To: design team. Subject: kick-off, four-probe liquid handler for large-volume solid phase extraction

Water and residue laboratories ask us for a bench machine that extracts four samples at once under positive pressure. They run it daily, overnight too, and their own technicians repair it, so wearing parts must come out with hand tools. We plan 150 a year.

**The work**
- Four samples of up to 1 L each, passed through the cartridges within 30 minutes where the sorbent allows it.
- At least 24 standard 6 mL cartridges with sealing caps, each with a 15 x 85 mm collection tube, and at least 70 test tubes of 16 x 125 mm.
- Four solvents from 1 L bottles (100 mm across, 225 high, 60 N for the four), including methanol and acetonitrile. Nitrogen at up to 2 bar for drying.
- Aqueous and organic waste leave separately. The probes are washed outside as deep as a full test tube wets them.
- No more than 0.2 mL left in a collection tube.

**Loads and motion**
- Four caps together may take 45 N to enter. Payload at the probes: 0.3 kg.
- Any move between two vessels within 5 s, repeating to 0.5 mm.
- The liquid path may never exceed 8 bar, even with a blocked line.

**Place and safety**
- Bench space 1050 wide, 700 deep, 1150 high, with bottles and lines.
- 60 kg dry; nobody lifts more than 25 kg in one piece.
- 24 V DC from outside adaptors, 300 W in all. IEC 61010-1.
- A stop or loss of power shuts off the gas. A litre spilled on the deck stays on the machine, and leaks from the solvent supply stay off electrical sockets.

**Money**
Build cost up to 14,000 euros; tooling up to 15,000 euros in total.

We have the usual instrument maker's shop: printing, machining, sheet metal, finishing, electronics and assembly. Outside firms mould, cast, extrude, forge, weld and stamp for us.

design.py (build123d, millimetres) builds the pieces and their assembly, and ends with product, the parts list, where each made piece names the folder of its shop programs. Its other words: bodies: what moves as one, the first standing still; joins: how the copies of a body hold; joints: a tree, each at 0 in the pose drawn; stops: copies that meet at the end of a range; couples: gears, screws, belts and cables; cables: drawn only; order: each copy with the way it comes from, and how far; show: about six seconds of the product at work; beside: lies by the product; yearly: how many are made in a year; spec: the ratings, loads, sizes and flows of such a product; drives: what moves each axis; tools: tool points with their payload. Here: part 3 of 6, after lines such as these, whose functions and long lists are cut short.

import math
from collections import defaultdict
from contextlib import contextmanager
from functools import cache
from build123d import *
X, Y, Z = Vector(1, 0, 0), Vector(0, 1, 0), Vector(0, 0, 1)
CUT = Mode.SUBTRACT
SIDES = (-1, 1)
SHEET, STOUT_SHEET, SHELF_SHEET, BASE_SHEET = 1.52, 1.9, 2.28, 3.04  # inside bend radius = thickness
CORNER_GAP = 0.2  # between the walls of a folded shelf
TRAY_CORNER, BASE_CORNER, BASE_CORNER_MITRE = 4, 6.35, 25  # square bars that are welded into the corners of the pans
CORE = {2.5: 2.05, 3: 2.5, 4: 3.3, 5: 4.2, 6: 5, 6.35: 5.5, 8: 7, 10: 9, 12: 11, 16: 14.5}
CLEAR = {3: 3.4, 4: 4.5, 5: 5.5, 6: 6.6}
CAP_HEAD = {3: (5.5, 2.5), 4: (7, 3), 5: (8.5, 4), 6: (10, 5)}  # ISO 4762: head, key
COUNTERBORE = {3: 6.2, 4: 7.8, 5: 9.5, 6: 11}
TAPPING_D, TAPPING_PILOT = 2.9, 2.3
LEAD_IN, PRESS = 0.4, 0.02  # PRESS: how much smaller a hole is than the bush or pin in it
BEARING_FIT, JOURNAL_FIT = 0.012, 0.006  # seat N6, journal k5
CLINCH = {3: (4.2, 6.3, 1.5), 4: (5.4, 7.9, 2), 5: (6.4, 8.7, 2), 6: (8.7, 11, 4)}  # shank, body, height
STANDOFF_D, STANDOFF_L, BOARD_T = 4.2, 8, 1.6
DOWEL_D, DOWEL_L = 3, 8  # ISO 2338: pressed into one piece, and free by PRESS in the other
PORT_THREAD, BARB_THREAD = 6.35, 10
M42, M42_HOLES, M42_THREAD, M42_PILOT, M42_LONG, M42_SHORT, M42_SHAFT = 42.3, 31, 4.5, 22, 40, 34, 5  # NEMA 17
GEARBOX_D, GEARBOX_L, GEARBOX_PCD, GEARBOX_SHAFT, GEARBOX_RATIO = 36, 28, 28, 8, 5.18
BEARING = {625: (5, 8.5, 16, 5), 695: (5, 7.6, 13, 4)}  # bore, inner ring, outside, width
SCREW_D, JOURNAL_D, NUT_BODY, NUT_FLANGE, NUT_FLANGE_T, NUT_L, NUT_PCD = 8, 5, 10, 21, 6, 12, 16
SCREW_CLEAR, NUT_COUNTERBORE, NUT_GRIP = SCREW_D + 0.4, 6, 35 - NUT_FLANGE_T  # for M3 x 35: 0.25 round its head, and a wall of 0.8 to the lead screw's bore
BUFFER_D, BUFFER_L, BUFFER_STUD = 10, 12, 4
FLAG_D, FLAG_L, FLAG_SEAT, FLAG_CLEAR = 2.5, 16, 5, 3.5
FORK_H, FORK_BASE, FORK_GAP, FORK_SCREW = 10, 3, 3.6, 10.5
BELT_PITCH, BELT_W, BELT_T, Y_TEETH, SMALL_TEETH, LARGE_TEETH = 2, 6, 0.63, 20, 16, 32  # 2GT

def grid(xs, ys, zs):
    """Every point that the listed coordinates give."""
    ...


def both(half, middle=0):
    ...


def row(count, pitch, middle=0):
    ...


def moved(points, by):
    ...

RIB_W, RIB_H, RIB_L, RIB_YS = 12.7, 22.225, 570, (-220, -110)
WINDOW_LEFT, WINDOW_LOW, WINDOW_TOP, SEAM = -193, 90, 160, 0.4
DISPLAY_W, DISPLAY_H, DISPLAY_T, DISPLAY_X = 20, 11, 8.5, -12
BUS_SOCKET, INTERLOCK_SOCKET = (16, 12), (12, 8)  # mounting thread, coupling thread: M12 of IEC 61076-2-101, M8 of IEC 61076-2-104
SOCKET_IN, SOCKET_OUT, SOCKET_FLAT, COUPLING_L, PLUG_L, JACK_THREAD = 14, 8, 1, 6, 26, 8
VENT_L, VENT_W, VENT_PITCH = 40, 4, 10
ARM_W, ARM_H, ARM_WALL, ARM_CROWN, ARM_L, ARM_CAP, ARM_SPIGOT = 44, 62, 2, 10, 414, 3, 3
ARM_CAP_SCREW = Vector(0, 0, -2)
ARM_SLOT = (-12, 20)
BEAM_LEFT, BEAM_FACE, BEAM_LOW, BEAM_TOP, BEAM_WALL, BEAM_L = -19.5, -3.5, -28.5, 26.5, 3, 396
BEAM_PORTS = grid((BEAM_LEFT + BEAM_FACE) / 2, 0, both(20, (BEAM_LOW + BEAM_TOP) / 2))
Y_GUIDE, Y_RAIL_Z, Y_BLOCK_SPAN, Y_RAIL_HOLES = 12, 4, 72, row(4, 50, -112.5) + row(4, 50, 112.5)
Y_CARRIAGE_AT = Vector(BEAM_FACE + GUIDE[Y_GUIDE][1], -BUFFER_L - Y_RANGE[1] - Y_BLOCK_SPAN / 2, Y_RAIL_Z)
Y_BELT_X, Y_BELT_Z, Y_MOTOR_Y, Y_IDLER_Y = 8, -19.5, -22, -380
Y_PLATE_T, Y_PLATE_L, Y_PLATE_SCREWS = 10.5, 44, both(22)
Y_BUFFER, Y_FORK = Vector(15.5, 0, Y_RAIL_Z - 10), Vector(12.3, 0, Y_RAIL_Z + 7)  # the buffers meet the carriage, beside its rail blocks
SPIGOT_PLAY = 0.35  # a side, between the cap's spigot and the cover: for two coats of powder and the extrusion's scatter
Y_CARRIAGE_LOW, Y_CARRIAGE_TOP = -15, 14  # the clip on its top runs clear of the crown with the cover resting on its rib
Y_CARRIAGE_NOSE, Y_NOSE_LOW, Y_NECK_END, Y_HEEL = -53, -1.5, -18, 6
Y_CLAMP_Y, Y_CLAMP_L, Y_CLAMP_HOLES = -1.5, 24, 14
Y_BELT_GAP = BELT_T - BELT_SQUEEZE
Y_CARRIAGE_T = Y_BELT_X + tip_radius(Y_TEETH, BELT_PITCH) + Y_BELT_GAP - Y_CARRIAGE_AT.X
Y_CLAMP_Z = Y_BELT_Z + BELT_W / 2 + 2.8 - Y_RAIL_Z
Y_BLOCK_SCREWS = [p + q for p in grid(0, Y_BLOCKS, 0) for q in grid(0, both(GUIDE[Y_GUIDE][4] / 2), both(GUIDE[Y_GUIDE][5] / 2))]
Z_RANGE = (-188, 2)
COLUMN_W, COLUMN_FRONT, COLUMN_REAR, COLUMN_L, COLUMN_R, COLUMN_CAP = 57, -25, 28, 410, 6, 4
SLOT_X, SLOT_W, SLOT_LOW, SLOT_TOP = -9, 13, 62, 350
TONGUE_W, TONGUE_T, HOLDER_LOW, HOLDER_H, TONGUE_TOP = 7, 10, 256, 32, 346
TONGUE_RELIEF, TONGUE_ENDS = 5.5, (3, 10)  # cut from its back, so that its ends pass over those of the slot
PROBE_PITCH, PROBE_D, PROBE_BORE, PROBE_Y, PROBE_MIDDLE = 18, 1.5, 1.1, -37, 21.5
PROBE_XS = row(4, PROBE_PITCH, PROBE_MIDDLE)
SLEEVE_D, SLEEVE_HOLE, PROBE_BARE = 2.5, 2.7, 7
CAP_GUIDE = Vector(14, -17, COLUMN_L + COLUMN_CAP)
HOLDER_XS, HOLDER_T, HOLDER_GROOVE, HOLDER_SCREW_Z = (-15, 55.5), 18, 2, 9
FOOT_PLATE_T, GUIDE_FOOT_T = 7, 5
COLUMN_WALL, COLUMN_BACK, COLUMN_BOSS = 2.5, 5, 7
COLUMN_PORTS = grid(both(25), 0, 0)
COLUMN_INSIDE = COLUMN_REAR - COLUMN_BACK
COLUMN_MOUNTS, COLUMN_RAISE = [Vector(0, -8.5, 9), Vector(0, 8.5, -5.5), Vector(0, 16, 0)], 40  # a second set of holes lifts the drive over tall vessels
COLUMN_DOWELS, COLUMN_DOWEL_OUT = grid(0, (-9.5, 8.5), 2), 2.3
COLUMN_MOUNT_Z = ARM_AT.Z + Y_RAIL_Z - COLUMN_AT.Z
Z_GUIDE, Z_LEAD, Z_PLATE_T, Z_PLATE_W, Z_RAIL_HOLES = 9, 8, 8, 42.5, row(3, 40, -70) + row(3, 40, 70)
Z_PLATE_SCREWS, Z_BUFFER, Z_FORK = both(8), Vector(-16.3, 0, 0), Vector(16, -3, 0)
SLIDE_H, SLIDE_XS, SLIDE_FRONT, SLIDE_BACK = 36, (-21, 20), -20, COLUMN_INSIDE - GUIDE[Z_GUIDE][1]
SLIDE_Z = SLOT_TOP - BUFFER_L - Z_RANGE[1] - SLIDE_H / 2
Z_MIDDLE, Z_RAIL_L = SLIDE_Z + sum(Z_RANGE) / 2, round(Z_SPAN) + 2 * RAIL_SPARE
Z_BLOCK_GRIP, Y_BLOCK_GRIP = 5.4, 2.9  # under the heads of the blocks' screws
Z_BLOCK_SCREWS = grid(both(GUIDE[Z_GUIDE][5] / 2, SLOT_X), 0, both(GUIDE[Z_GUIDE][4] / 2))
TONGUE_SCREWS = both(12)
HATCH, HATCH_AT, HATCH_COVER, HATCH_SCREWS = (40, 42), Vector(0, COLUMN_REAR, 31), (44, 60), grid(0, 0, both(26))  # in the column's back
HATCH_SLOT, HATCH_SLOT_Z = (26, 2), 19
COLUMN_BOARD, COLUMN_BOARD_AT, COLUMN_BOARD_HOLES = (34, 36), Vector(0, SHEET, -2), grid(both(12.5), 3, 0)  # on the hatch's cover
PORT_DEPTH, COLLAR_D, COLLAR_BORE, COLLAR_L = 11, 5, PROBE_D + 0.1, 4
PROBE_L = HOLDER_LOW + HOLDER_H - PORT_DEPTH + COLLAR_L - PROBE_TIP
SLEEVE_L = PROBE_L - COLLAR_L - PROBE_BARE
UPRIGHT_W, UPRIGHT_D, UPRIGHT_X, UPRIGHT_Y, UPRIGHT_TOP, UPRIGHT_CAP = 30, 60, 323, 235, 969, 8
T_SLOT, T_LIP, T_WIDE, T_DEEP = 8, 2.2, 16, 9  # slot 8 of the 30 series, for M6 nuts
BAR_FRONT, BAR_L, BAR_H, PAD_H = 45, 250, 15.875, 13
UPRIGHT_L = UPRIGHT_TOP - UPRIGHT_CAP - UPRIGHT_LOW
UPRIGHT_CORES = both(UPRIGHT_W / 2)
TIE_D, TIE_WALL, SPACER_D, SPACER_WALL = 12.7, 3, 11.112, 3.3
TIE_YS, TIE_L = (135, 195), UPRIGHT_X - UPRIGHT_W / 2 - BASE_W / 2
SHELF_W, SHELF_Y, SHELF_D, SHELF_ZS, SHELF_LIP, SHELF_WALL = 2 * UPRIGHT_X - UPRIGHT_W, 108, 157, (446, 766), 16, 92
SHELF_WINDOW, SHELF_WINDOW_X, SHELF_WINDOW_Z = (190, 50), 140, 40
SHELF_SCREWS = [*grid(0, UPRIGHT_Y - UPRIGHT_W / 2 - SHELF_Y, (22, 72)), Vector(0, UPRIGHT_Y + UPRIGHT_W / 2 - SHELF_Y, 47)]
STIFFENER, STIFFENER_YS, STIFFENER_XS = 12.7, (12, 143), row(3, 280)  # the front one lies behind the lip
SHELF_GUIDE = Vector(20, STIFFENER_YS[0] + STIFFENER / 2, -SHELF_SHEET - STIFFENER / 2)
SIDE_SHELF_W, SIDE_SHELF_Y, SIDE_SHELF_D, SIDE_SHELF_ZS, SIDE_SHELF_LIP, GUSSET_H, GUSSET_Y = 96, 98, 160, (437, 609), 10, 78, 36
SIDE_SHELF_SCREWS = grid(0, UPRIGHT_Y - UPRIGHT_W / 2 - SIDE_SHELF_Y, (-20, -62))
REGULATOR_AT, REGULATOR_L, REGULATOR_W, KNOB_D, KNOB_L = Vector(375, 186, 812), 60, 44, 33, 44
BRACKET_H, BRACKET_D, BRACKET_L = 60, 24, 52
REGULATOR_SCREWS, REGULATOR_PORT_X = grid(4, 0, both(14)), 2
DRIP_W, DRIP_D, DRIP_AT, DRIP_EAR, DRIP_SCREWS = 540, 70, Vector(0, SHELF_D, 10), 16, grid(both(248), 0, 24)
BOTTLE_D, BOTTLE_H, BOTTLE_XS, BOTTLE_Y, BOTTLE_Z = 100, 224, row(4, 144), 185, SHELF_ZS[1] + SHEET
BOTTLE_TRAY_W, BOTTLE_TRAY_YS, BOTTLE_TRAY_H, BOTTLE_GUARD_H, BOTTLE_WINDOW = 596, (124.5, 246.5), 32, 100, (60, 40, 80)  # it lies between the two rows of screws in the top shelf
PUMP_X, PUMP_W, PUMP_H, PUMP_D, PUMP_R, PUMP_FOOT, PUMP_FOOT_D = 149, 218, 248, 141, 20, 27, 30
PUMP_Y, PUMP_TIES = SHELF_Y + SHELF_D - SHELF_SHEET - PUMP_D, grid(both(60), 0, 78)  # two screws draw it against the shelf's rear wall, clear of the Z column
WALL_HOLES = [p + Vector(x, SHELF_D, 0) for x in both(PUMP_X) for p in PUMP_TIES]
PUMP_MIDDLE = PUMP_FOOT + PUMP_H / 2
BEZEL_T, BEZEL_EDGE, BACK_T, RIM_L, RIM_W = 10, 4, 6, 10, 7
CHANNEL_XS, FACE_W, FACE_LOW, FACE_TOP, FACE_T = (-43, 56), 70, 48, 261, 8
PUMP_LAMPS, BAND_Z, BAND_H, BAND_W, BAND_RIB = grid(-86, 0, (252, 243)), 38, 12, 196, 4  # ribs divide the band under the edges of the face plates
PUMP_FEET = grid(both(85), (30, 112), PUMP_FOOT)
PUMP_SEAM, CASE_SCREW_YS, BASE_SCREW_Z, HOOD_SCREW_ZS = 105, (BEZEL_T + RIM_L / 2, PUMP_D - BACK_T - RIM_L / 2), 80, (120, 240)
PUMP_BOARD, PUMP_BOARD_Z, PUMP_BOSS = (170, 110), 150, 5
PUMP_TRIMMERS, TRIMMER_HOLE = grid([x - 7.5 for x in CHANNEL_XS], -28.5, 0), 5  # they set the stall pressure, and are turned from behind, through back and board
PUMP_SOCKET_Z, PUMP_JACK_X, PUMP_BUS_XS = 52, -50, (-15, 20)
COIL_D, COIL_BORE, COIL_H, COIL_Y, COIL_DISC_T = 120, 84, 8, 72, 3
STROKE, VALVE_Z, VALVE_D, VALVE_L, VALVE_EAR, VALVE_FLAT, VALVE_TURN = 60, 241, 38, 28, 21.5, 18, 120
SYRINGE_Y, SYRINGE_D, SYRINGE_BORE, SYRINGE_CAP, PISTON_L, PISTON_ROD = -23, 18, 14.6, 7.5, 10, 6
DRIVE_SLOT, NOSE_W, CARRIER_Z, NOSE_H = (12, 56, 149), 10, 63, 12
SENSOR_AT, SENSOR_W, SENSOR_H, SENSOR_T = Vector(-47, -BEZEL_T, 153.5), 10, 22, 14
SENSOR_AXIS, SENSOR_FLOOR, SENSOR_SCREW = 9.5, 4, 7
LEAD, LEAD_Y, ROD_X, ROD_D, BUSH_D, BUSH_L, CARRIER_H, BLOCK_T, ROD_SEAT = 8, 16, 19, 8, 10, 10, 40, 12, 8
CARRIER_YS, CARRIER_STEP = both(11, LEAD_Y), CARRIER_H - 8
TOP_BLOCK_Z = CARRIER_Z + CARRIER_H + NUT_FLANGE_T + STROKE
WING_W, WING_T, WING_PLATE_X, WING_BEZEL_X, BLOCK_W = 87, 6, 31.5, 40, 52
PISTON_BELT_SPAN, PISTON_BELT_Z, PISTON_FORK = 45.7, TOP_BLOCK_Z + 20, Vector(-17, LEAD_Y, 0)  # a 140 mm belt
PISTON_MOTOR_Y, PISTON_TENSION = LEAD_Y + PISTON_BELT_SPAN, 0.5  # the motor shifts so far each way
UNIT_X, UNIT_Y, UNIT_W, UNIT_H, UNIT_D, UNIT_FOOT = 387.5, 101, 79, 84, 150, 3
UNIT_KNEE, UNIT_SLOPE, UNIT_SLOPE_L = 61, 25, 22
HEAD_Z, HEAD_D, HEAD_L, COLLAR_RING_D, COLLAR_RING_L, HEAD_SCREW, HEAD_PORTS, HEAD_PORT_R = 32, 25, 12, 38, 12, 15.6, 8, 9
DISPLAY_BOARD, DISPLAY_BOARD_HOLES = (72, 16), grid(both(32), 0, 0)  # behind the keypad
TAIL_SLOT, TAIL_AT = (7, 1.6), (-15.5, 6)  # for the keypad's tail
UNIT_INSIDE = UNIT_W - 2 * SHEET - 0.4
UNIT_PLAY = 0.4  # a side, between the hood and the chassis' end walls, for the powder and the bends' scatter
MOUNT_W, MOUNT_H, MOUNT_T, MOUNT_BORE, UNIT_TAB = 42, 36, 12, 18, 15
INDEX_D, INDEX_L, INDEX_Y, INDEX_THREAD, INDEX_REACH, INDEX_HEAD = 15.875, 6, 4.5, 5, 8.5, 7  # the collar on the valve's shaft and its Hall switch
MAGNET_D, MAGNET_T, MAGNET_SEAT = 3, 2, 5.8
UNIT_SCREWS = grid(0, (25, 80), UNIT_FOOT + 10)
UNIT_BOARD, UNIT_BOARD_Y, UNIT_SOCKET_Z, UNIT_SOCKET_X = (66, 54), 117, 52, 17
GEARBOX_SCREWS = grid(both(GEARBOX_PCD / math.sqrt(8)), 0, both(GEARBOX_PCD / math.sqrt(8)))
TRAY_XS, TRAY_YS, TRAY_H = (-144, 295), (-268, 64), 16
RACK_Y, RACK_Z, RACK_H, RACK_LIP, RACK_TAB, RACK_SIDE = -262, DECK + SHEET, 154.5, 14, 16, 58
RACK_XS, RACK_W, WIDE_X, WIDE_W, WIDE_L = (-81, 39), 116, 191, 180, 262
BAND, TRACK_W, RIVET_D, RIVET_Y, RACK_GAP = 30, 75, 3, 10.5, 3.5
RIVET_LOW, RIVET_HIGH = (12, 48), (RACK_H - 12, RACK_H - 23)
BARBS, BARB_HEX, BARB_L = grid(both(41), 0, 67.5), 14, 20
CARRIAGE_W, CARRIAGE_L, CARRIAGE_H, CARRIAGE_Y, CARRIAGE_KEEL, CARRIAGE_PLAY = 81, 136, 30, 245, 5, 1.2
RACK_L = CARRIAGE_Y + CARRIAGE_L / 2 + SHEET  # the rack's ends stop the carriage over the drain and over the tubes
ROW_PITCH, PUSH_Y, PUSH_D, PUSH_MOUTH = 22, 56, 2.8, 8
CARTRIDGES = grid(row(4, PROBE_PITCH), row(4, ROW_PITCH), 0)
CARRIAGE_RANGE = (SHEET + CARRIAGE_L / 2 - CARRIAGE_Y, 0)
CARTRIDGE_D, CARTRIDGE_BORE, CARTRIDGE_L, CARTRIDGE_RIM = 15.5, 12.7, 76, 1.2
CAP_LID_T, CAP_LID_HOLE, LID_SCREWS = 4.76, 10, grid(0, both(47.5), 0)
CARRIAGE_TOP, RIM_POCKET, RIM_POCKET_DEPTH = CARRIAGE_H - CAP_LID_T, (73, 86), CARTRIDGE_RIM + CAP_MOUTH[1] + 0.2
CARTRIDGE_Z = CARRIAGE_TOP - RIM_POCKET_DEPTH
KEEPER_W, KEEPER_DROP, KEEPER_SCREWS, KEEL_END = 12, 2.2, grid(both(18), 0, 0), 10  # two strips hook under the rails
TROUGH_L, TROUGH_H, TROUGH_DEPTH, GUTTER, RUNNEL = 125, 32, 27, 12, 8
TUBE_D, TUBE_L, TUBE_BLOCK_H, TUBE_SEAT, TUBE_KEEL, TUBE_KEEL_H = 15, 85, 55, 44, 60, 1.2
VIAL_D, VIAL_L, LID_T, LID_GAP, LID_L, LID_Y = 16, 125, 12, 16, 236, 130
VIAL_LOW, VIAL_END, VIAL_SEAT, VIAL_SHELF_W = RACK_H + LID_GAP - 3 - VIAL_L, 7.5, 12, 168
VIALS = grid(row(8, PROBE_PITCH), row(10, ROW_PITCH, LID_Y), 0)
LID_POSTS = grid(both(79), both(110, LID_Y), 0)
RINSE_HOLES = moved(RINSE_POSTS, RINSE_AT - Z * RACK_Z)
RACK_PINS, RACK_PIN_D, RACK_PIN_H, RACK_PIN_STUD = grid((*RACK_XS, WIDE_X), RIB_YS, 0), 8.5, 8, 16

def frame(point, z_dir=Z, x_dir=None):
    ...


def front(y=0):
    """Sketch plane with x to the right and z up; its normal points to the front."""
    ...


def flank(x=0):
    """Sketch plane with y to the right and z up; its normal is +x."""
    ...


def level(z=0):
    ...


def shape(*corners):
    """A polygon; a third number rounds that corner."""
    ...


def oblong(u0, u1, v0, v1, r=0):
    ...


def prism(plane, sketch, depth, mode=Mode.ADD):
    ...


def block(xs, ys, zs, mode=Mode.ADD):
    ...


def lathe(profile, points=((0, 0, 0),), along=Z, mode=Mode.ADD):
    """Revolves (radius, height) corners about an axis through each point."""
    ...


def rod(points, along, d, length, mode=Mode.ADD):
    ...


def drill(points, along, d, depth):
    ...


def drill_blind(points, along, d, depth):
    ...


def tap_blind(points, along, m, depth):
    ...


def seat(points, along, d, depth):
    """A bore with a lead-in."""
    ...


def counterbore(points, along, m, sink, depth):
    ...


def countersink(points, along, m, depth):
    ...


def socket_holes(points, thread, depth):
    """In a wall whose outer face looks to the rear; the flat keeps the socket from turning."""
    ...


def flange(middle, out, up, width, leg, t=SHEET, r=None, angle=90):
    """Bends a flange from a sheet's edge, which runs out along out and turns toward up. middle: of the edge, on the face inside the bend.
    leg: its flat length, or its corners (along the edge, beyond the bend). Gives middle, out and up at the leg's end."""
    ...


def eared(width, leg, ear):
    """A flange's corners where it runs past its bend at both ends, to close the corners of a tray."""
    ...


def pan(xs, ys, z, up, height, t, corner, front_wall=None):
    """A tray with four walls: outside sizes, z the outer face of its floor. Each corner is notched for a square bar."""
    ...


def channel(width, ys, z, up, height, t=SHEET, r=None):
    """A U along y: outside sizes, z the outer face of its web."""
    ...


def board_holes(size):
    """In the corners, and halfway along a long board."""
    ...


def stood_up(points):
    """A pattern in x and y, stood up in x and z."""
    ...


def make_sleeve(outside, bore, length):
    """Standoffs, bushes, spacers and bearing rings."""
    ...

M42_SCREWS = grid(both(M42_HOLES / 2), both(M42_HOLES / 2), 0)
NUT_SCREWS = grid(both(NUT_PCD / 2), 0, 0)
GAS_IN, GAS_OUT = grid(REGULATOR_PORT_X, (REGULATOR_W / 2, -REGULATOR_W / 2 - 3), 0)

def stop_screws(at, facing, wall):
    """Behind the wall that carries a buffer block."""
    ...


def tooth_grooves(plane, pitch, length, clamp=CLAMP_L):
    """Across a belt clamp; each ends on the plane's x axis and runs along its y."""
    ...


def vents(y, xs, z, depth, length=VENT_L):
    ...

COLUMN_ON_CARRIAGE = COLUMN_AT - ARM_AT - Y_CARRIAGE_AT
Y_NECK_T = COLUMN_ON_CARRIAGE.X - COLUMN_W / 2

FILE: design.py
Y_CLAMP_SCREWS = grid(Y_CARRIAGE_T, both(Y_CLAMP_HOLES / 2, Y_CLAMP_Y), Y_CLAMP_Z)
Y_FLAG = Vector(Y_FORK.X - Y_CARRIAGE_AT.X, Y_BLOCK_SPAN / 2, Y_FORK.Z - Y_RAIL_Z)


def make_y_carriage():
    """Origin between its rail blocks. The neck passes the cover's slot; the leg's grooves take the teeth of the belt's two ends.
    The buffers meet its heel and the shoulder under its nose."""
    with BuildPart() as carriage:
        low, top, end, leg, toe = Y_CARRIAGE_LOW, Y_CARRIAGE_TOP, Y_BLOCK_SPAN / 2, both(Y_CLAMP_L / 2, Y_CLAMP_Y), Y_BELT_Z - BELT_W / 2 - 2 - Y_RAIL_Z
        prism(flank(), shape((Y_CARRIAGE_NOSE, Y_NOSE_LOW, 2), (-end, Y_NOSE_LOW, 3.3), (-end, low, 1), (leg[0], low, 3.5), (leg[0], toe, 2), (leg[1], toe, 2), (leg[1], low, 3.5),
                             (end, low, 1), (end, top, 2), (Y_CARRIAGE_NOSE, top, 2)), Y_NECK_T)
        block((Y_CARRIAGE_T, Y_NECK_T), (Y_NECK_END, end - Y_HEEL), (toe, top), CUT)
        step = Vector(Y_CARRIAGE_T - Y_BELT_GAP, Y_CLAMP_Y, Y_BELT_Z + BELT_W / 2 + 0.2 - Y_RAIL_Z)
        block((step.X, Y_CARRIAGE_T), leg, (toe, step.Z), CUT)
        tooth_grooves(frame(step - Z * 0.1, X), BELT_PITCH, -2 * BELT_W, Y_CLAMP_L)
        counterbore(moved(Y_BLOCK_SCREWS, X * Y_NECK_T), -X, 3, Y_NECK_T - Y_BLOCK_GRIP, Y_NECK_T)
        drill(Y_CLAMP_SCREWS, -X, 3, Y_CARRIAGE_T)
        drill(moved(COLUMN_MOUNTS, Y * COLUMN_ON_CARRIAGE.Y), X, 4, Y_NECK_T)
        drill(moved(COLUMN_DOWELS, Y * COLUMN_ON_CARRIAGE.Y), X, DOWEL_D - PRESS, Y_NECK_T)
        drill_blind([Y_FLAG], -Y, FLAG_D - PRESS, FLAG_SEAT + 1)
    return carriage.part


def arm_outline(inset=0):
    w, h = ARM_W / 2 - inset, ARM_H / 2 - inset
    return shape((-w, -h, 4 - inset), (w, -h, 4 - inset), (w, h, ARM_CROWN - inset), (-w, h, 4 - inset))


def arm_cover_section():
    with BuildSketch() as section:
        add(arm_outline())
        add(arm_outline(ARM_WALL), mode=CUT)
        add(oblong(0, ARM_W, *ARM_SLOT), mode=CUT)
        add(oblong(*both(1.5, BEAM_PORTS[0].X), BEAM_TOP + 0.4, ARM_H / 2 - 1))  # this rib guides it on the beam
    return section.sketch


ARM_COVER_L = ARM_L - ARM_CAP - Y_PLATE_L


def make_y_cover():
    with BuildPart() as cover:
        prism(front(), arm_cover_section(), ARM_COVER_L)
    return cover.part


def make_y_cap():
    """Origin on the cover's end."""
    with BuildPart() as cap:
        prism(front(), arm_outline(), ARM_CAP)
        prism(front(), arm_outline(ARM_WALL + SPIGOT_PLAY), -ARM_SPIGOT)
        prism(front(), oblong(*both(4, BEAM_PORTS[0].X), BEAM_TOP, ARM_H, 2.1), -ARM_SPIGOT, CUT)
        countersink([ARM_CAP_SCREW - Y * ARM_CAP], Y, 3, ARM_CAP + ARM_SPIGOT)
    return cap.part


# ================================================================ Z drive
def column_outline():
    half = COLUMN_W / 2
    return shape((-half, COLUMN_FRONT, COLUMN_R), (half, COLUMN_FRONT, COLUMN_R), (half, COLUMN_REAR, 2), (-half, COLUMN_REAR, 2))


def column_section():
    x, y, boss, tip = COLUMN_W / 2 - COLUMN_WALL, COLUMN_FRONT + COLUMN_WALL, COLUMN_BOSS / 2 + 0.5, COLUMN_PORTS[1].X - COLUMN_BOSS / 2
    side = [(x, y, COLUMN_R - COLUMN_WALL), (x, -boss, 1), (tip, -boss, 3), (tip, boss, 3), (x, boss, 1), (x, COLUMN_INSIDE, 1)]
    with BuildSketch() as section:
        add(column_outline())
        add(shape(*side, *[(-u, v, r) for u, v, r in side[::-1]]), mode=CUT)
        with Locations(*COLUMN_PORTS):
            Circle(CORE[4] / 2, mode=CUT)
    return section.sketch


Z_RAIL_SCREWS = grid(SLOT_X, COLUMN_REAR, [Z_MIDDLE + z for z in Z_RAIL_HOLES])
Z_PLATE_BOLTS = grid(Z_PLATE_SCREWS, COLUMN_REAR, SLOT_TOP + Z_PLATE_T / 2)
Z_STOP = Vector(-13.5, COLUMN_INSIDE, SLIDE_Z - SLIDE_H / 2 + Z_RANGE[0] - BUFFER_L)
COLUMN_POSTS = moved(stood_up(COLUMN_BOARD_HOLES), COLUMN_BOARD_AT)


def make_z_column():
    with BuildPart() as column:
        prism(level(), column_section(), COLUMN_L)
        with BuildSketch() as slot:
            with Locations((SLOT_X, (SLOT_LOW + SLOT_TOP) / 2)):
                SlotOverall(SLOT_TOP - SLOT_LOW, SLOT_W, rotation=90)
        prism(front(COLUMN_FRONT), slot.sketch, -COLUMN_WALL, CUT)
        drill(COLUMN_PORTS, Z, 4, 16)
        drill(moved(COLUMN_PORTS, Z * COLUMN_L), -Z, 4, 11)
        countersink(Z_RAIL_SCREWS, -Y, 4, COLUMN_BACK)
        countersink(Z_PLATE_BOLTS, -Y, 3, COLUMN_BACK)
        drill(stop_screws(Z_STOP, Z, COLUMN_BACK), -Y, CLEAR[3], COLUMN_BACK)
        prism(frame(HATCH_AT, -Y), oblong(*both(HATCH[0] / 2), *both(HATCH[1] / 2), 3.5), COLUMN_BACK, CUT)
        drill(moved(HATCH_SCREWS, HATCH_AT), -Y, 3, COLUMN_BACK)
        for z in (COLUMN_MOUNT_Z, COLUMN_MOUNT_Z - COLUMN_RAISE):
            left, right = grid(both(COLUMN_W / 2), 0, z)
            drill(moved(COLUMN_MOUNTS, left), X, CLEAR[4], COLUMN_WALL)
            drill(moved(COLUMN_DOWELS, left), X, DOWEL_D + PRESS, COLUMN_WALL)
            drill(moved(COLUMN_MOUNTS, right), -X, COUNTERBORE[4], COLUMN_WALL)
    return column.part


def make_hatch_cover():
    """Carries the column board, and comes off with it when the flat cables are changed. Origin on its inner face."""
    with BuildPart() as cover:
        prism(front(), oblong(*both(HATCH_COVER[0] / 2), *both(HATCH_COVER[1] / 2), 3), -SHEET)
        prism(front(), oblong(*both(HATCH_SLOT[0] / 2), *both(HATCH_SLOT[1] / 2, HATCH_SLOT_Z), 0.8), -SHEET, CUT)
        drill(HATCH_SCREWS, Y, CLEAR[3], SHEET)
        drill(COLUMN_POSTS, -Y, STANDOFF_D, SHEET)
    return cover.part


def make_z_motor_plate():
    """Origin on its underside."""
    with BuildPart() as plate:
        prism(level(), oblong(*both(Z_PLATE_W / 2), COLUMN_FRONT + COLUMN_WALL + 0.3, COLUMN_INSIDE, 2), Z_PLATE_T)
        seat([(0, 0, Z_PLATE_T)], -Z, M42_PILOT + 0.1, Z_PLATE_T)
        counterbore(M42_SCREWS, Z, 3, 4, Z_PLATE_T)
        drill([Z_BUFFER], Z, 4, Z_PLATE_T)
        drill([Z_FORK + Y * FORK_SCREW], Z, 3, Z_PLATE_T)
        drill([Z_FORK], Z, FLAG_CLEAR, Z_PLATE_T)
        tap_blind(grid(Z_PLATE_SCREWS, COLUMN_INSIDE, Z_PLATE_T / 2), -Y, 3, 8)
    return plate.part


def nut_seat(top, height):
    """Takes a lead nut from above, and its screws from below."""
    seat([top], -Z, NUT_BODY + 0.2, NUT_L + 0.5)
    drill([top], -Z, SCREW_CLEAR, height)
    drill(moved(NUT_SCREWS, top), -Z, CLEAR[3], height)
    drill(moved(NUT_SCREWS, top - Z * height), Z, NUT_COUNTERBORE, height - NUT_GRIP)


def make_z_slide():
    with BuildPart() as slide:
        top = SLIDE_H / 2
        prism(level(-top), oblong(*SLIDE_XS, SLIDE_FRONT, SLIDE_BACK, 2), SLIDE_H)
        nut_seat(Z * top, SLIDE_H)
        counterbore(moved(Z_BLOCK_SCREWS, Y * SLIDE_FRONT), Y, 3, SLIDE_BACK - SLIDE_FRONT - Z_BLOCK_GRIP, SLIDE_BACK - SLIDE_FRONT)
        tap_blind(grid(SLOT_X, SLIDE_FRONT, TONGUE_SCREWS), Y, 3, 7.5)
        drill_blind([Z_FORK + Z * top], -Z, FLAG_D - PRESS, FLAG_SEAT + 1)
    return slide.part


def make_z_tongue():
    """Reaches through the column's slot. Origin on the slide's front."""
    with BuildPart() as tongue:
        low, top = HOLDER_LOW - SLIDE_Z, TONGUE_TOP - SLIDE_Z
        prism(front(), oblong(*both(TONGUE_W / 2), low, top, 2), TONGUE_T)
        for zs in ((low, low + TONGUE_ENDS[0]), (top - TONGUE_ENDS[1], top)):
            block(both(TONGUE_W / 2), (0, -TONGUE_RELIEF), zs, CUT)
        drill(grid(0, 0, TONGUE_SCREWS), -Y, CLEAR[3], TONGUE_T)
        drill([(0, 0, HOLDER_LOW + HOLDER_SCREW_Z - SLIDE_Z)], -Y, 3, TONGUE_T)
    return tongue.part


HOLDER_BACK = SLIDE_FRONT - TONGUE_T + HOLDER_GROOVE


def make_probe_holder():
    with BuildPart() as holder:
        prism(level(), oblong(*HOLDER_XS, HOLDER_BACK - HOLDER_T, HOLDER_BACK, 1.5), HOLDER_H)
        block(both(TONGUE_W / 2 + 0.05, SLOT_X), (HOLDER_BACK - HOLDER_GROOVE, HOLDER_BACK), (0, HOLDER_H), CUT)
        counterbore([(SLOT_X, HOLDER_BACK - HOLDER_T, HOLDER_SCREW_Z)], Y, 3, 3.2, HOLDER_T)
        ports = grid(PROBE_XS, PROBE_Y, HOLDER_H)  # 1/4-28 flat-bottom ports
        drill(ports, -Z, PORT_THREAD, PORT_DEPTH - 3)
        drill(ports, -Z, CORE[PORT_THREAD], PORT_DEPTH)
        drill(ports, -Z, SLEEVE_HOLE, HOLDER_H)
    return holder.part

def make_probe():
    return make_sleeve(PROBE_D, PROBE_BORE, PROBE_L)


def make_probe_sleeve():
    return make_sleeve(SLEEVE_D, COLLAR_BORE, SLEEVE_L)


def make_probe_collar():
    return make_sleeve(COLLAR_D, COLLAR_BORE, COLLAR_L)


def make_z_foot_plate():
    with BuildPart() as plate:
        prism(level(), column_outline(), -FOOT_PLATE_T)
        seat([(0, 0, 0)], -Z, BEARING[695][2] - BEARING_FIT, BEARING[695][3])
        drill([(0, 0, 0)], -Z, 10, FOOT_PLATE_T)
        drill(COLUMN_PORTS, -Z, CLEAR[4], FOOT_PLATE_T)
    return plate.part


def make_guide_foot():
    """Steadies the probes."""
    with BuildPart() as foot:
        half, nose, end = COLUMN_W / 2, PROBE_Y - 8, HOLDER_XS[1]
        prism(level(), shape((-half - 2, nose, 4), (end, nose, 4), (end, COLUMN_FRONT - 2, 4), (half + 2, COLUMN_FRONT - 2, 7), (half + 2, 9, 4), (-half - 2, 9, 4)), -GUIDE_FOOT_T)
        countersink(moved(COLUMN_PORTS, -Z * GUIDE_FOOT_T), Z, 4, GUIDE_FOOT_T)
        seat(grid(PROBE_XS, PROBE_Y, 0), -Z, SLEEVE_HOLE, GUIDE_FOOT_T)
    return foot.part


def make_z_cap():
    with BuildPart() as cap:
        prism(level(), column_outline(), COLUMN_CAP)
        drill(COLUMN_PORTS, Z, CLEAR[4], COLUMN_CAP)
        drill([(CAP_GUIDE.X, CAP_GUIDE.Y, 0)], Z, 3, COLUMN_CAP)
    return cap.part


# ================================================================ riser
def upright_section():
    """A 30 x 60 profile with six slots."""
    mouth, wide = T_SLOT / 2, T_WIDE / 2
    half = [(mouth, 0), (mouth, -T_LIP), (wide, -T_LIP, 0.5), (wide, -4.5, 0.5), (3.5, -T_DEEP, 0.5)]
    slot = shape(*half, *[(-u, *rest) for u, *rest in half[::-1]])
    w, d = UPRIGHT_W / 2, UPRIGHT_D / 2
    with BuildSketch() as section:
        RectangleRounded(UPRIGHT_W, UPRIGHT_D, 2)
        with Locations(Location((0, d), 0), Location((0, -d), 180), *[Location((s * w, y), -90 * s) for s in SIDES for y in UPRIGHT_CORES]):
            add(slot, mode=CUT)
        add(shape((-w + 2.2, -4.8, 1), (-w + 5, -4.8, 1), (-3, -9.5, 1), (3, -9.5, 1), (w - 5, -4.8, 1), (w - 2.2, -4.8, 1),
                  (w - 2.2, 4.8, 1), (w - 5, 4.8, 1), (3, 9.5, 1), (-3, 9.5, 1), (-w + 5, 4.8, 1), (-w + 2.2, 4.8, 1)), mode=CUT)
        with Locations(*[(0, y) for y in UPRIGHT_CORES]):
            Circle(CORE[6] / 2, mode=CUT)
    return section.sketch


def make_upright():
    with BuildPart() as upright:
        prism(level(), upright_section(), UPRIGHT_L)
        drill(grid(0, UPRIGHT_CORES, 0), Z, 6, 22)
    return upright.part


BAR_PADS = (UPRIGHT_W / 2, BAR_L - UPRIGHT_W / 2)


def make_foot_bar():
    """Origin under its front end. The ties pass right through it, from outside, so one piece serves left and right."""
    with BuildPart() as bar:
        block(both(UPRIGHT_W / 2), (0, BAR_L), (0, BAR_H))
        counterbore(grid(0, [UPRIGHT_Y - BAR_FRONT + y for y in UPRIGHT_CORES], 0), Z, 6, 7, BAR_H)
        tap_blind(grid(0, BAR_PADS, 0), Z, 6, 10.8)
        drill(grid(UPRIGHT_W / 2, [y - BAR_FRONT for y in TIE_YS], BAR_H / 2), -X, CLEAR[6], UPRIGHT_W)
    return bar.part


def make_tie_spacer():
    return make_sleeve(TIE_D, TIE_D - 2 * TIE_WALL, TIE_L)


def make_spacer_tube():
    """Screwed to the vial deck; the lid drops over the screw's head and lies on it."""
    return make_sleeve(SPACER_D, SPACER_D - 2 * SPACER_WALL, LID_GAP)


def make_shelf():
    """Origin on top, at the middle of its front."""
    with BuildPart() as shelf:
        t = SHELF_SHEET
        w, d, wall = SHELF_W - 4 * t, SHELF_D - 4 * t, SHELF_WALL - t
        block(both(w / 2), both(d / 2, SHELF_D / 2), (-t, 0))
        flange(Vector(0, 2 * t, -t), -Y, -Z, w, eared(w, SHELF_LIP - 2 * t, 2 * t), t)
        flange(Vector(0, SHELF_D - 2 * t, 0), Y, Z, w, eared(w, wall, t - CORNER_GAP), t)
        knee = UPRIGHT_Y - UPRIGHT_D / 2 - SHELF_Y - SHELF_D / 2
        for s in SIDES:
            gusset = [(-d / 2, 0), (d / 2 + 2 * t, 0), (d / 2 + 2 * t, wall, 2), (knee, wall, 6), (-d / 2, 9, 3)]
            flange(Vector(s * w / 2, SHELF_D / 2, 0), X * s, Z, d, [(-s * u, *rest) for u, *rest in gusset], t)
            drill(moved(SHELF_SCREWS, X * s * SHELF_W / 2), X * -s, CLEAR[6], t)
            prism(front(SHELF_D), oblong(*both(SHELF_WINDOW[0] / 2, s * SHELF_WINDOW_X), *both(SHELF_WINDOW[1] / 2, SHELF_WINDOW_Z), 8), t, CUT)
        drill(grid(STIFFENER_XS, STIFFENER_YS, 0), -Z, CLEAR[4], t)
        drill(WALL_HOLES + moved(DRIP_SCREWS, DRIP_AT), -Y, CLEAR[4], t)  # for the pumps, or on the top shelf for the solvent manifolds and their tray
    return shelf.part


def make_drip_tray():
    """Hangs by two ears, so that no hole lies under its brim. Origin under the middle of its front."""
    with BuildPart() as tray:
        half, brim, top = DRIP_W / 2 - TRAY_CORNER, TRAY_H - 2 * SHEET, DRIP_SCREWS[0].Z + DRIP_EAR / 2 - 2 * SHEET
        inner, outer = both(DRIP_EAR / 2, DRIP_SCREWS[1].X)
        side = [(half, 0), (half, brim), (outer, brim, 2), (outer, top, 4), (inner, top, 4), (inner, brim, 2)]
        pan(both(DRIP_W / 2), (0, DRIP_D), 0, Z, TRAY_H, SHEET, TRAY_CORNER, [*side, *[(-u, *rest) for u, *rest in side[::-1]]])
        drill(DRIP_SCREWS, Y, CLINCH[4][0], SHEET)
    return tray.part


def make_bottle_tray():
    """Keeps a litre with the bottles in. Its high front wall stops a bottle that tips, and its windows show the level."""
    with BuildPart() as tray:
        half, top = BOTTLE_TRAY_W / 2 - TRAY_CORNER, BOTTLE_GUARD_H - 2 * SHEET
        pan(both(BOTTLE_TRAY_W / 2), BOTTLE_TRAY_YS, 0, Z, BOTTLE_TRAY_H, SHEET, TRAY_CORNER, [(-half, 0), (half, 0), (half, top, 6), (-half, top, 6)])
        for x in BOTTLE_XS:
            prism(front(BOTTLE_TRAY_YS[0] + SHEET), oblong(*both(BOTTLE_WINDOW[0] / 2, x), *BOTTLE_WINDOW[1:], 6), SHEET, CUT)
    return tray.part


STIFFENER_L = SHELF_W - 4


def make_stiffener():
    with BuildPart() as bar:
        block(both(STIFFENER_L / 2), both(STIFFENER / 2), both(STIFFENER / 2))
        drill(grid(STIFFENER_XS, 0, STIFFENER / 2), -Z, 4, STIFFENER)
        tap_blind([(SHELF_GUIDE.X, STIFFENER / 2, 0)], -Y, 3, 7)
    return bar.part


def make_side_shelf(side):
    """Origin on top, at the front of the edge that meets the upright."""
    with BuildPart() as shelf:
        t = SHELF_SHEET
        w, d, deep = SIDE_SHELF_W - 4 * t, SIDE_SHELF_D - 2 * t, GUSSET_H - 2 * t
        middle = Vector(side * SIDE_SHELF_W / 2, 2 * t + d / 2, -t)
        block(both(w / 2, middle.X), both(d / 2, middle.Y), (-t, 0))
        flange(middle - Y * d / 2, -Y, -Z, w, eared(w, SIDE_SHELF_LIP - 2 * t, 2 * t), t)
        flange(middle + X * side * w / 2, X * side, -Z, d, SIDE_SHELF_LIP - 2 * t, t)
        heel = UPRIGHT_Y - UPRIGHT_D / 2 - SIDE_SHELF_Y - middle.Y
        gusset = [(-d / 2, 0), (d / 2, 0), (d / 2, deep, 3), (heel, deep, 3), (GUSSET_Y - middle.Y, SIDE_SHELF_LIP - 2 * t, 3), (-d / 2, SIDE_SHELF_LIP - 2 * t)]
        flange(middle - X * side * w / 2, X * -side, -Z, d, [(-side * u, *rest) for u, *rest in gusset], t)
        drill(SIDE_SHELF_SCREWS, X * side, CLEAR[6], t)
    return shelf.part


BRACKET_AT = Vector(UPRIGHT_X + UPRIGHT_W / 2, REGULATOR_AT.Y + REGULATOR_W / 2, REGULATOR_AT.Z)
BRACKET_SCREWS = grid(0, UPRIGHT_Y - UPRIGHT_W / 2 - BRACKET_AT.Y, both(20))


def make_regulator_bracket():
    with BuildPart() as bracket:
        t, half = STOUT_SHEET, BRACKET_H / 2
        prism(flank(), shape((2 * t, -half), (BRACKET_D, -half, 3), (BRACKET_D, half, 3), (2 * t, half)), t)
        reach = BRACKET_L - 2 * t
        flange(Vector(t, 2 * t, 0), -Y, X, BRACKET_H, [(-half, 0), (half, 0), (half, 14, 4), (half - 9, 24, 4), (half - 9, reach, 3), (9 - half, reach, 3), (9 - half, 24, 4), (-half, 14, 4)], t)
        drill(BRACKET_SCREWS, X, CLEAR[6], t)
        drill(moved(REGULATOR_SCREWS, X * (REGULATOR_AT.X - BRACKET_AT.X)), Y, CLEAR[4], t)
        drill([REGULATOR_AT + GAS_IN - BRACKET_AT], Y, 15, t)
    return bracket.part


# ================================================================ syringe pump
def pump_outline(inset=0):
    return oblong(*both(PUMP_W / 2 - inset), *both(PUMP_H / 2 - inset, PUMP_MIDDLE), PUMP_R - inset)


def pump_rim(y, depth):
    """The spigot that carries base and hood."""
    prism(front(y), pump_outline(SHEET), depth)
    prism(front(y), pump_outline(SHEET + RIM_W), depth, CUT)
    for s in SIDES:
        drill(grid(s * (PUMP_W / 2 - SHEET), y - depth / 2, (BASE_SCREW_Z, *HOOD_SCREW_ZS)), X * -s, TAPPING_PILOT, RIM_W)


WING_ZS = (CARRIER_Z - BLOCK_T / 2, TOP_BLOCK_Z + BLOCK_T / 2)


def make_pump_front():
    with BuildPart() as bezel:
        prism(front(), pump_outline(), -BEZEL_T)
        fillet(bezel.edges().group_by(Axis.Y)[0], BEZEL_EDGE)
        pump_rim(BEZEL_T, -RIM_L)
        ribs = [-BAND_W / 2, *[edge for x in CHANNEL_XS for edge in both(FACE_W / 2, x)][:-1], BAND_W / 2]
        for left, right in zip(ribs, ribs[1:]):
            prism(front(), oblong(left + BAND_RIB / 2, right - BAND_RIB / 2, *both(BAND_H / 2, BAND_Z), 3.3), -0.8, CUT)
        for x in CHANNEL_XS:
            prism(front(), oblong(*both(FACE_W / 2 + 0.6, x), FACE_LOW - 0.6, FACE_TOP + 0.6, 3.6), -BEZEL_T, CUT)
            drill_blind(grid(both(WING_BEZEL_X, x), BEZEL_T, WING_ZS), -Y, TAPPING_PILOT, 7.6)
            drill(grid(x + SENSOR_AT.X, 0, both(SENSOR_SCREW, SENSOR_AT.Z)), Y, CLEAR[3], BEZEL_T)
            drill([(x + SENSOR_AT.X, 0, SENSOR_AT.Z)], Y, 4.5, BEZEL_T)
        drill(PUMP_LAMPS, Y, 3 - PRESS, BEZEL_T)
        drill(moved(PUMP_LAMPS, Y * BEZEL_T), -Y, 4.5, BEZEL_T - 2.5)
    return bezel.part


PUMP_POSTS = moved(stood_up(board_holes(PUMP_BOARD)), Z * PUMP_BOARD_Z)


def make_pump_back():
    """Origin on its outer face."""
    with BuildPart() as back:
        prism(front(), pump_outline(), BACK_T)
        pump_rim(-BACK_T, RIM_L)
        rod(moved(PUMP_POSTS, -Y * BACK_T), -Y, 7, PUMP_BOSS)
        drill_blind(moved(PUMP_POSTS, -Y * (BACK_T + PUMP_BOSS)), Y, TAPPING_PILOT, 8.5)
        rod(moved(PUMP_TIES, -Y * BACK_T), -Y, 10, PUMP_BOSS)
        drill(PUMP_TIES, -Y, 4, BACK_T + PUMP_BOSS)
        drill([(PUMP_JACK_X, 0, PUMP_SOCKET_Z)], -Y, JACK_THREAD + 0.2, BACK_T)
        drill(moved(stood_up(PUMP_TRIMMERS), Z * PUMP_BOARD_Z), -Y, TRIMMER_HOLE, BACK_T)
        socket_holes(grid(PUMP_BUS_XS, 0, PUMP_SOCKET_Z), BUS_SOCKET[0], BACK_T)
        vents(0, row(12, VENT_PITCH), 238, BACK_T, 30)
    return back.part


CASE_YS = (BEZEL_T, PUMP_D - BACK_T)


def case_holes(zs):
    for s in SIDES:
        drill(grid(s * PUMP_W / 2, CASE_SCREW_YS, zs), X * -s, CLEAR[3], SHEET)


def make_pump_base():
    with BuildPart() as base:
        channel(PUMP_W, CASE_YS, PUMP_FOOT, Z, PUMP_SEAM - PUMP_FOOT, r=PUMP_R - SHEET)
        case_holes(BASE_SCREW_Z)
        drill(PUMP_FEET, Z, CLEAR[4], SHEET)
        drill([(0, COIL_Y, PUMP_FOOT)], Z, CLINCH[4][0], SHEET)
    return base.part


def make_pump_hood():
    with BuildPart() as hood:
        top = PUMP_FOOT + PUMP_H
        channel(PUMP_W, CASE_YS, top, -Z, top - PUMP_SEAM - SEAM, r=PUMP_R - SHEET)
        case_holes(HOOD_SCREW_ZS)
    return hood.part


def make_coil_disc():
    """Holds the two transfer coils under the pump."""
    return make_sleeve(COIL_D + 4, CLEAR[4], COIL_DISC_T)


def make_coil_hub():
    """Centres one coil."""
    return make_sleeve(COIL_BORE - 1, CLEAR[4], COIL_H)


VALVE_MOTOR_SCREWS = [Vector(p.X, -FACE_T, VALVE_Z + p.Y) for p in M42_SCREWS]
VALVE_SCREWS = grid(both(VALVE_EAR), -FACE_T, VALVE_Z - 5)


def make_face_plate():
    with BuildPart() as plate:
        prism(front(), oblong(*both(FACE_W / 2), FACE_LOW, FACE_TOP, 3), FACE_T)
        prism(front(), oblong(*both(DRIVE_SLOT[0] / 2), *DRIVE_SLOT[1:], 3.5), FACE_T, CUT)
        seat([(0, 0, VALVE_Z)], -Y, M42_PILOT + 0.1, 2.5)
        drill([(0, 0, VALVE_Z)], -Y, 9, FACE_T)
        countersink(VALVE_MOTOR_SCREWS, Y, 3, FACE_T)
        drill(VALVE_SCREWS, Y, 3, FACE_T)
        tap_blind(grid(both(WING_PLATE_X), 0, WING_ZS), -Y, 3, 4.8)
    return plate.part


def bearing_block(length, toward):
    """A tee whose wings are screwed to face plate and front; z = 0 is the face with the bearing."""
    wing, half = WING_W / 2, BLOCK_W / 2
    side = [(wing, 0), (wing, WING_T, 1), (half, WING_T, 2.2), (half, length, 4)]
    prism(level(), shape(*side, *[(-u, *rest) for u, *rest in side[::-1]]), toward * BLOCK_T)
    seat([(0, LEAD_Y, 0)], Z * toward, BEARING[625][2] - BEARING_FIT, BEARING[625][3])
    drill([(0, LEAD_Y, 0)], Z * toward, 11, BLOCK_T)
    seat([(ROD_X, LEAD_Y, 0)], Z * toward, ROD_D, ROD_SEAT)
    drill(grid(both(WING_PLATE_X) + both(WING_BEZEL_X), 0, toward * BLOCK_T / 2), Y, CLEAR[3], WING_T)


def make_lower_block():
    with BuildPart() as lower:
        bearing_block(30, -1)
    return lower.part


def make_upper_block():
    """The motor slides in it to tension the belt."""
    with BuildPart() as upper:
        bearing_block(PISTON_MOTOR_Y + 22, 1)
        with BuildSketch() as pilot:
            SlotCenterToCenter(2 * PISTON_TENSION, M42_PILOT + 0.2, rotation=90)
        prism(frame(Y * PISTON_MOTOR_Y), pilot.sketch, BLOCK_T, CUT)
        drill(moved(M42_SCREWS, Y * PISTON_MOTOR_Y), Z, 3 + 2 * PISTON_TENSION, BLOCK_T)
        drill([PISTON_FORK + Y * FORK_SCREW], Z, 3, BLOCK_T)
    return upper.part


def make_carrier():
    """Its nose reaches through the face plate to the piston rod. A bush at each end takes the nose's moment."""
    with BuildPart() as carrier:
        nose, tip, (near, far) = NOSE_W / 2, SYRINGE_Y - 6, CARRIER_YS
        left, right = PISTON_FORK.X - 4, ROD_X + 7.5
        prism(level(), shape((-nose, tip, 4), (nose, tip, 4), (nose, near, 4.9), (right, near, 3), (right, far, 3), (left, far, 3), (left, near, 3), (-nose, near, 4.9)), NOSE_H)
        prism(level(), oblong(left, right, near, far, 3), CARRIER_STEP)
        prism(level(), oblong(-12, right, near, far, 3), CARRIER_H)
        nut_seat(Vector(0, LEAD_Y, CARRIER_H), CARRIER_H)
        seat([(ROD_X, LEAD_Y, CARRIER_H)], -Z, BUSH_D, CARRIER_H)
        seat([(ROD_X, LEAD_Y, 0)], Z, BUSH_D, CARRIER_H)
        drill([(0, SYRINGE_Y, 0)], Z, CLEAR[3], NOSE_H)
        drill_blind([PISTON_FORK + Z * CARRIER_STEP], -Z, FLAG_D - PRESS, FLAG_L - 6)
    return carrier.part


# ================================================================ selection valve unit
UNIT_POSTS = moved(board_holes(UNIT_BOARD), Vector(0, UNIT_BOARD_Y, UNIT_FOOT))
SLOPE_UP = Vector(0, math.sin(math.radians(UNIT_SLOPE)), math.cos(math.radians(UNIT_SLOPE)))
SLOPE_OUT = X.cross(SLOPE_UP)
SLOPE_ROOT = Vector(0, 2 * SHEET, UNIT_KNEE) + SLOPE_OUT * 2 * SHEET
SLOPE_FACE = Plane(SLOPE_ROOT + SLOPE_UP * (UNIT_SLOPE_L / 2 + 0.5), x_dir=X, z_dir=SLOPE_OUT)
DISPLAY_POSTS = [SLOPE_FACE.from_local_coords(p) for p in DISPLAY_BOARD_HOLES]


def make_unit_chassis():
    with BuildPart() as chassis:
        t = SHEET
        w, floor, side = UNIT_INSIDE - 4 * t, UNIT_FOOT + t, UNIT_INSIDE / 2 - UNIT_PLAY
        block(both(w / 2), (2 * t, UNIT_D - 2 * t), (UNIT_FOOT, floor))
        knee = flange(Vector(0, 2 * t, floor), -Y, Z, w, eared(w, UNIT_KNEE - floor - t, side - w / 2))
        flange(*knee, 2 * side, UNIT_SLOPE_L, angle=UNIT_SLOPE)
        back = UNIT_H - floor - 2 * t - 0.3
        flange(Vector(0, UNIT_D - 2 * t, floor), Y, Z, w, [(-side, 0), (side, 0), (side, back - t), (side - t, back), (t - side, back), (-side, back - t)])
        for s in SIDES:
            flange(Vector(s * w / 2, UNIT_D / 2, floor), X * s, Z, UNIT_D - 4 * t, UNIT_TAB - 2 * t)
            drill(moved(UNIT_SCREWS, X * s * UNIT_INSIDE / 2), X * -s, CLINCH[3][0], t)
        prism(SLOPE_FACE, oblong(*both(DISPLAY_W / 2 + 0.3), *both(DISPLAY_H / 2 + 0.3)), -t, CUT)
        prism(SLOPE_FACE, oblong(*both(TAIL_SLOT[0] / 2, TAIL_AT[0]), *both(TAIL_SLOT[1] / 2, TAIL_AT[1]), 0.6), -t, CUT)
        drill(DISPLAY_POSTS, -SLOPE_OUT, STANDOFF_D, t)
        drill([(0, 0, HEAD_Z)], Y, 12, t)
        drill(grid(both(HEAD_SCREW), 0, HEAD_Z), Y, CLEAR[3], t)
        drill(UNIT_POSTS, Z, STANDOFF_D, t)
        socket_holes(grid(both(UNIT_SOCKET_X), UNIT_D, UNIT_SOCKET_Z), BUS_SOCKET[0], t)
    return chassis.part


def make_unit_hood():
    with BuildPart() as hood:
        t, w = SHEET, UNIT_INSIDE + 2 * SHEET
        brow = (SLOPE_ROOT + SLOPE_UP * UNIT_SLOPE_L).Y + 1.5
        d, middle = UNIT_D - brow, (UNIT_D + brow) / 2
        block(both(w / 2 - 2 * t), (brow, UNIT_D), (UNIT_H - t, UNIT_H))
        drop = UNIT_H - 2 * t - UNIT_FOOT
        cheek = [(-d / 2, 0), (d / 2, 0), (d / 2, drop), (-middle, drop), (-middle, UNIT_H - 2 * t - UNIT_KNEE - 1), (-d / 2 - 2, 0)]
        for s in SIDES:
            flange(Vector(s * (w / 2 - 2 * t), middle, UNIT_H - t), X * s, -Z, d, [(s * u, v) for u, v in cheek[1:]])
            drill(moved(UNIT_SCREWS, X * s * w / 2), X * -s, CLEAR[3], t)
    return hood.part


def make_valve_mount():
    """Centres the gearbox behind the valve, and holds the index sensor over the shaft."""
    with BuildPart() as mount:
        prism(front(), oblong(*both(MOUNT_W / 2), *both(MOUNT_H / 2), 4), -MOUNT_T)
        seat([(0, MOUNT_T, 0)], -Y, M42_PILOT + 0.1, 2.5)
        drill([(0, 0, 0)], Y, MOUNT_BORE, MOUNT_T)
        counterbore(GEARBOX_SCREWS, Y, 3, 4.5, MOUNT_T)
        drill(grid(both(HEAD_SCREW), 0, 0), Y, 3, MOUNT_T)
        drill([(0, INDEX_Y, 0)], Z, INDEX_THREAD, MOUNT_H / 2)
    return mount.part


def make_index_collar():
    """Its set screw bears on the shaft's flat, so that its magnet marks the first port once in each turn of the valve."""
    with BuildPart() as collar:
        rod([(0, 0, -INDEX_L / 2)], Z, INDEX_D, INDEX_L)
        drill([(0, 0, -INDEX_L / 2)], Z, GEARBOX_SHAFT + PRESS, INDEX_L)
        drill([(0, 0, 0)], X, 3, INDEX_D)
        drill_blind([(0, INDEX_D / 2, 0)], -Y, MAGNET_D + 0.1, INDEX_D / 2 - MAGNET_SEAT)
    return collar.part


# ================================================================ racks
def make_rack_tray():
    """Holds 2 L: its corners are welded, and a sealing washer shuts each hole."""
    with BuildPart() as tray:
        pan(TRAY_XS, TRAY_YS, 0, Z, TRAY_H, SHEET, TRAY_CORNER)
        drill(RACK_PINS + RINSE_HOLES, Z, CLEAR[5], SHEET)
    return tray.part


def make_tray_corner(height=TRAY_H):
    with BuildPart() as corner:
        block(both(TRAY_CORNER / 2), both(TRAY_CORNER / 2), (0, height))
    return corner.part


def rivet_holes(width, ys, zs, sides=SIDES):
    for s in sides:
        drill(grid(s * width / 2, ys, zs), X * -s, RIVET_D + 0.1, SHEET)


def make_rack_end(width, drains=()):
    with BuildPart() as end:
        t, w, h = SHEET, width - 4 * SHEET, RACK_H - 2 * SHEET
        block(both(w / 2), (0, t), (0, h))
        lip = RACK_LIP - t
        flange(Vector(0, 0, h), Z, -Y, w, [(-w / 2 - 2 * t, 0), (w / 2 + 2 * t, 0), (w / 2 + 2 * t, lip, 3), (-w / 2 - 2 * t, lip, 3)])
        for s in SIDES:
            flange(Vector(s * w / 2, t, h / 2), X * s, Y, h, RACK_TAB - 2 * t)
        rivet_holes(width, RIVET_Y, RIVET_LOW + RIVET_HIGH)
        if drains:
            drill(drains, Y, BARB_THREAD + 0.5, t)
    return end.part


def tube_keel(y, play=0):
    return oblong(*both(TUBE_KEEL / 2 + play), *both(TUBE_KEEL / 2 + play, y), 6)


def make_rack_floor(width, length, tubes=False):
    """A hole and a slot locate it on two coned pins, one way round; a window locates the tube block."""
    with BuildPart() as floor:
        channel(width - 2 * SHEET, (RACK_GAP, length - RACK_GAP), 0, Z, RACK_SIDE)
        rivet_holes(width - 2 * SHEET, (RIVET_Y, length - RIVET_Y), RIVET_LOW)
        d = RACK_PIN_D + 0.4
        drill([Y * (RIB_YS[0] - RACK_Y)], Z, d, SHEET)
        with BuildSketch() as slot:
            SlotCenterToCenter(2, d, rotation=90)
        prism(frame(Y * (RIB_YS[1] - RACK_Y)), slot.sketch, SHEET, CUT)
        if tubes:
            prism(level(), tube_keel(CARRIAGE_Y, 0.3), SHEET, CUT)
    return floor.part


def make_rack_rail():
    """The carriage's track. Origin on its outer face, at the top, halfway along."""
    with BuildPart() as rail:
        t, length = SHEET, RACK_L - 2 * RACK_GAP
        block((-t, 0), both(length / 2), (-BAND, -2 * t))
        flange(Vector(-t, 0, -2 * t), Z, -X, length, (RACK_W - TRACK_W) / 2 - 3 * t)
        drill(grid(0, both(RACK_L / 2 - RIVET_Y), [z - RACK_H for z in RIVET_HIGH]), -X, RIVET_D + 0.1, t)
    return rail.part


def make_vial_deck():
    with BuildPart() as deck:
        channel(WIDE_W - 2 * SHEET, (RACK_GAP, WIDE_L - RACK_GAP), RACK_H, -Z, BAND)
        rivet_holes(WIDE_W - 2 * SHEET, (RIVET_Y, WIDE_L - RIVET_Y), RIVET_HIGH)
        drill(moved(VIALS, Z * RACK_H), -Z, VIAL_D + 0.4, SHEET)
        drill(moved(LID_POSTS, Z * RACK_H), -Z, CLINCH[4][0], SHEET)
    return deck.part


VIAL_SHELF_Z = VIAL_LOW + VIAL_END - math.sqrt(VIAL_END ** 2 - (VIAL_END - (VIAL_D - VIAL_SEAT) / 2) ** 2)


def make_vial_shelf():
    """Centres the vials' round ends, at a height that the probes reach."""
    with BuildPart() as shelf:
        channel(VIAL_SHELF_W, (SHEET + 0.5, WIDE_L - SHEET - 0.5), VIAL_SHELF_Z, -Z, VIAL_SHELF_Z - SHEET)
        drill(moved(VIALS, Z * VIAL_SHELF_Z), -Z, VIAL_SEAT, SHEET)
    return shelf.part


def make_vial_lid():
    """Lifts off by hand. Its weight keeps the vials down while the probes leave them."""
    with BuildPart() as lid:
        prism(level(), oblong(*both(WIDE_W / 2 - 1), *both(LID_L / 2, LID_Y), 3), LID_T)
        drill(VIALS, Z, 5.5, LID_T)
        seat(LID_POSTS, Z, CAP_HEAD[4][0] + 0.6, LID_T)
    return lid.part


PUSH_HOLES = grid(row(4, PROBE_PITCH), both(PUSH_Y), 0)
KEEPER_FIXINGS = [p + q - Z * KEEPER_DROP for p in LID_SCREWS for q in KEEPER_SCREWS]


def carriage_outline():
    return oblong(*both(CARRIAGE_W / 2), *both(CARRIAGE_L / 2), 5)


def make_cartridge_carriage():
    """Origin at the height of the track. The probes push it by a row of funnelled holes; the keel's deep ends meet those of the rack."""
    with BuildPart() as carriage:
        prism(level(), carriage_outline(), CARRIAGE_TOP)
        prism(level(), oblong(*both((TRACK_W - CARRIAGE_PLAY) / 2), *both(CARRIAGE_L / 2), 5), -CARRIAGE_KEEL)
        block(both(CARRIAGE_W / 2), both(CARRIAGE_L / 2 - KEEL_END), (-CARRIAGE_KEEL, -KEEPER_DROP), CUT)
        prism(level(CARRIAGE_TOP), oblong(*both(RIM_POCKET[0] / 2), *both(RIM_POCKET[1] / 2), 7), -RIM_POCKET_DEPTH, CUT)
        drill(moved(CARTRIDGES, Z * CARTRIDGE_Z), -Z, CARTRIDGE_D + 0.5, CARTRIDGE_Z + KEEPER_DROP)
        drill(moved(LID_SCREWS, Z * CARRIAGE_TOP), -Z, CLEAR[4], CARRIAGE_TOP + KEEPER_DROP)
        drill_blind(KEEPER_FIXINGS, Z, TAPPING_PILOT, 9.5)
        pushed = moved(PUSH_HOLES, Z * CARRIAGE_TOP)
        drill_blind(pushed, -Z, PUSH_D, 18)
        lathe([(0, 0), (PUSH_MOUTH / 2, 0), (0, PUSH_MOUTH / 2)], pushed, -Z, CUT)
    return carriage.part


def make_cartridge_lid():
    """Lies over the caps' flanges, and leaves their funnels open."""
    with BuildPart() as lid:
        prism(level(), carriage_outline(), CAP_LID_T)
        drill(CARTRIDGES, Z, CAP_LID_HOLE, CAP_LID_T)
        drill(PUSH_HOLES, Z, PUSH_MOUTH, CAP_LID_T)
        drill(LID_SCREWS, Z, CLEAR[4], CAP_LID_T)
    return lid.part


def make_keeper():
    """Carries the nut for a lid screw. Its ends keep the carriage on the rails while the probes leave the caps."""
    with BuildPart() as keeper:
        prism(level(), oblong(*both(CARRIAGE_W / 2), *both(KEEPER_W / 2), 3), -SHEET)
        drill([(0, 0, 0)], -Z, CLINCH[4][0], SHEET)
        drill(KEEPER_SCREWS, -Z, CLEAR[3], SHEET)
    return keeper.part


def make_drain_trough():
    """Two combs of runnels, half a row apart: aqueous waste leaves on the left, organic on the right."""
    with BuildPart() as trough:
        prism(level(), oblong(*both(RACK_W / 2 - SHEET - 0.2), 0, TROUGH_L, 4), TROUGH_H)
        rows = sorted({p.Y + CARRIAGE_Y + CARRIAGE_RANGE[0] - SHEET for p in CARTRIDGES})
        for s, shift in zip(SIDES, (0, ROW_PITCH / 2)):
            inner, outer, r = BARBS[1].X - GUTTER / 2, BARBS[1].X + GUTTER / 2, 3.4
            comb = [(outer, 10, r), (outer, TROUGH_L - 5, r), (inner, TROUGH_L - 5, r)]
            for y in [y + shift for y in rows[::-1]]:
                comb += [(inner, y + RUNNEL / 2), (3 - inner, y + RUNNEL / 2, r), (3 - inner, y - RUNNEL / 2, r), (inner, y - RUNNEL / 2)]
            comb = [c for c in comb if c[1] <= TROUGH_L - 5] + [(inner, 10, r)]
            prism(level(TROUGH_H), shape(*[(s * u, *rest) for u, *rest in comb]), -TROUGH_DEPTH, CUT)
        drill(moved(BARBS, -Z * RACK_SIDE), Y, BARB_THREAD, 8)
        drill(moved(BARBS, -Z * RACK_SIDE), Y, CORE[BARB_THREAD], 14)
    return trough.part
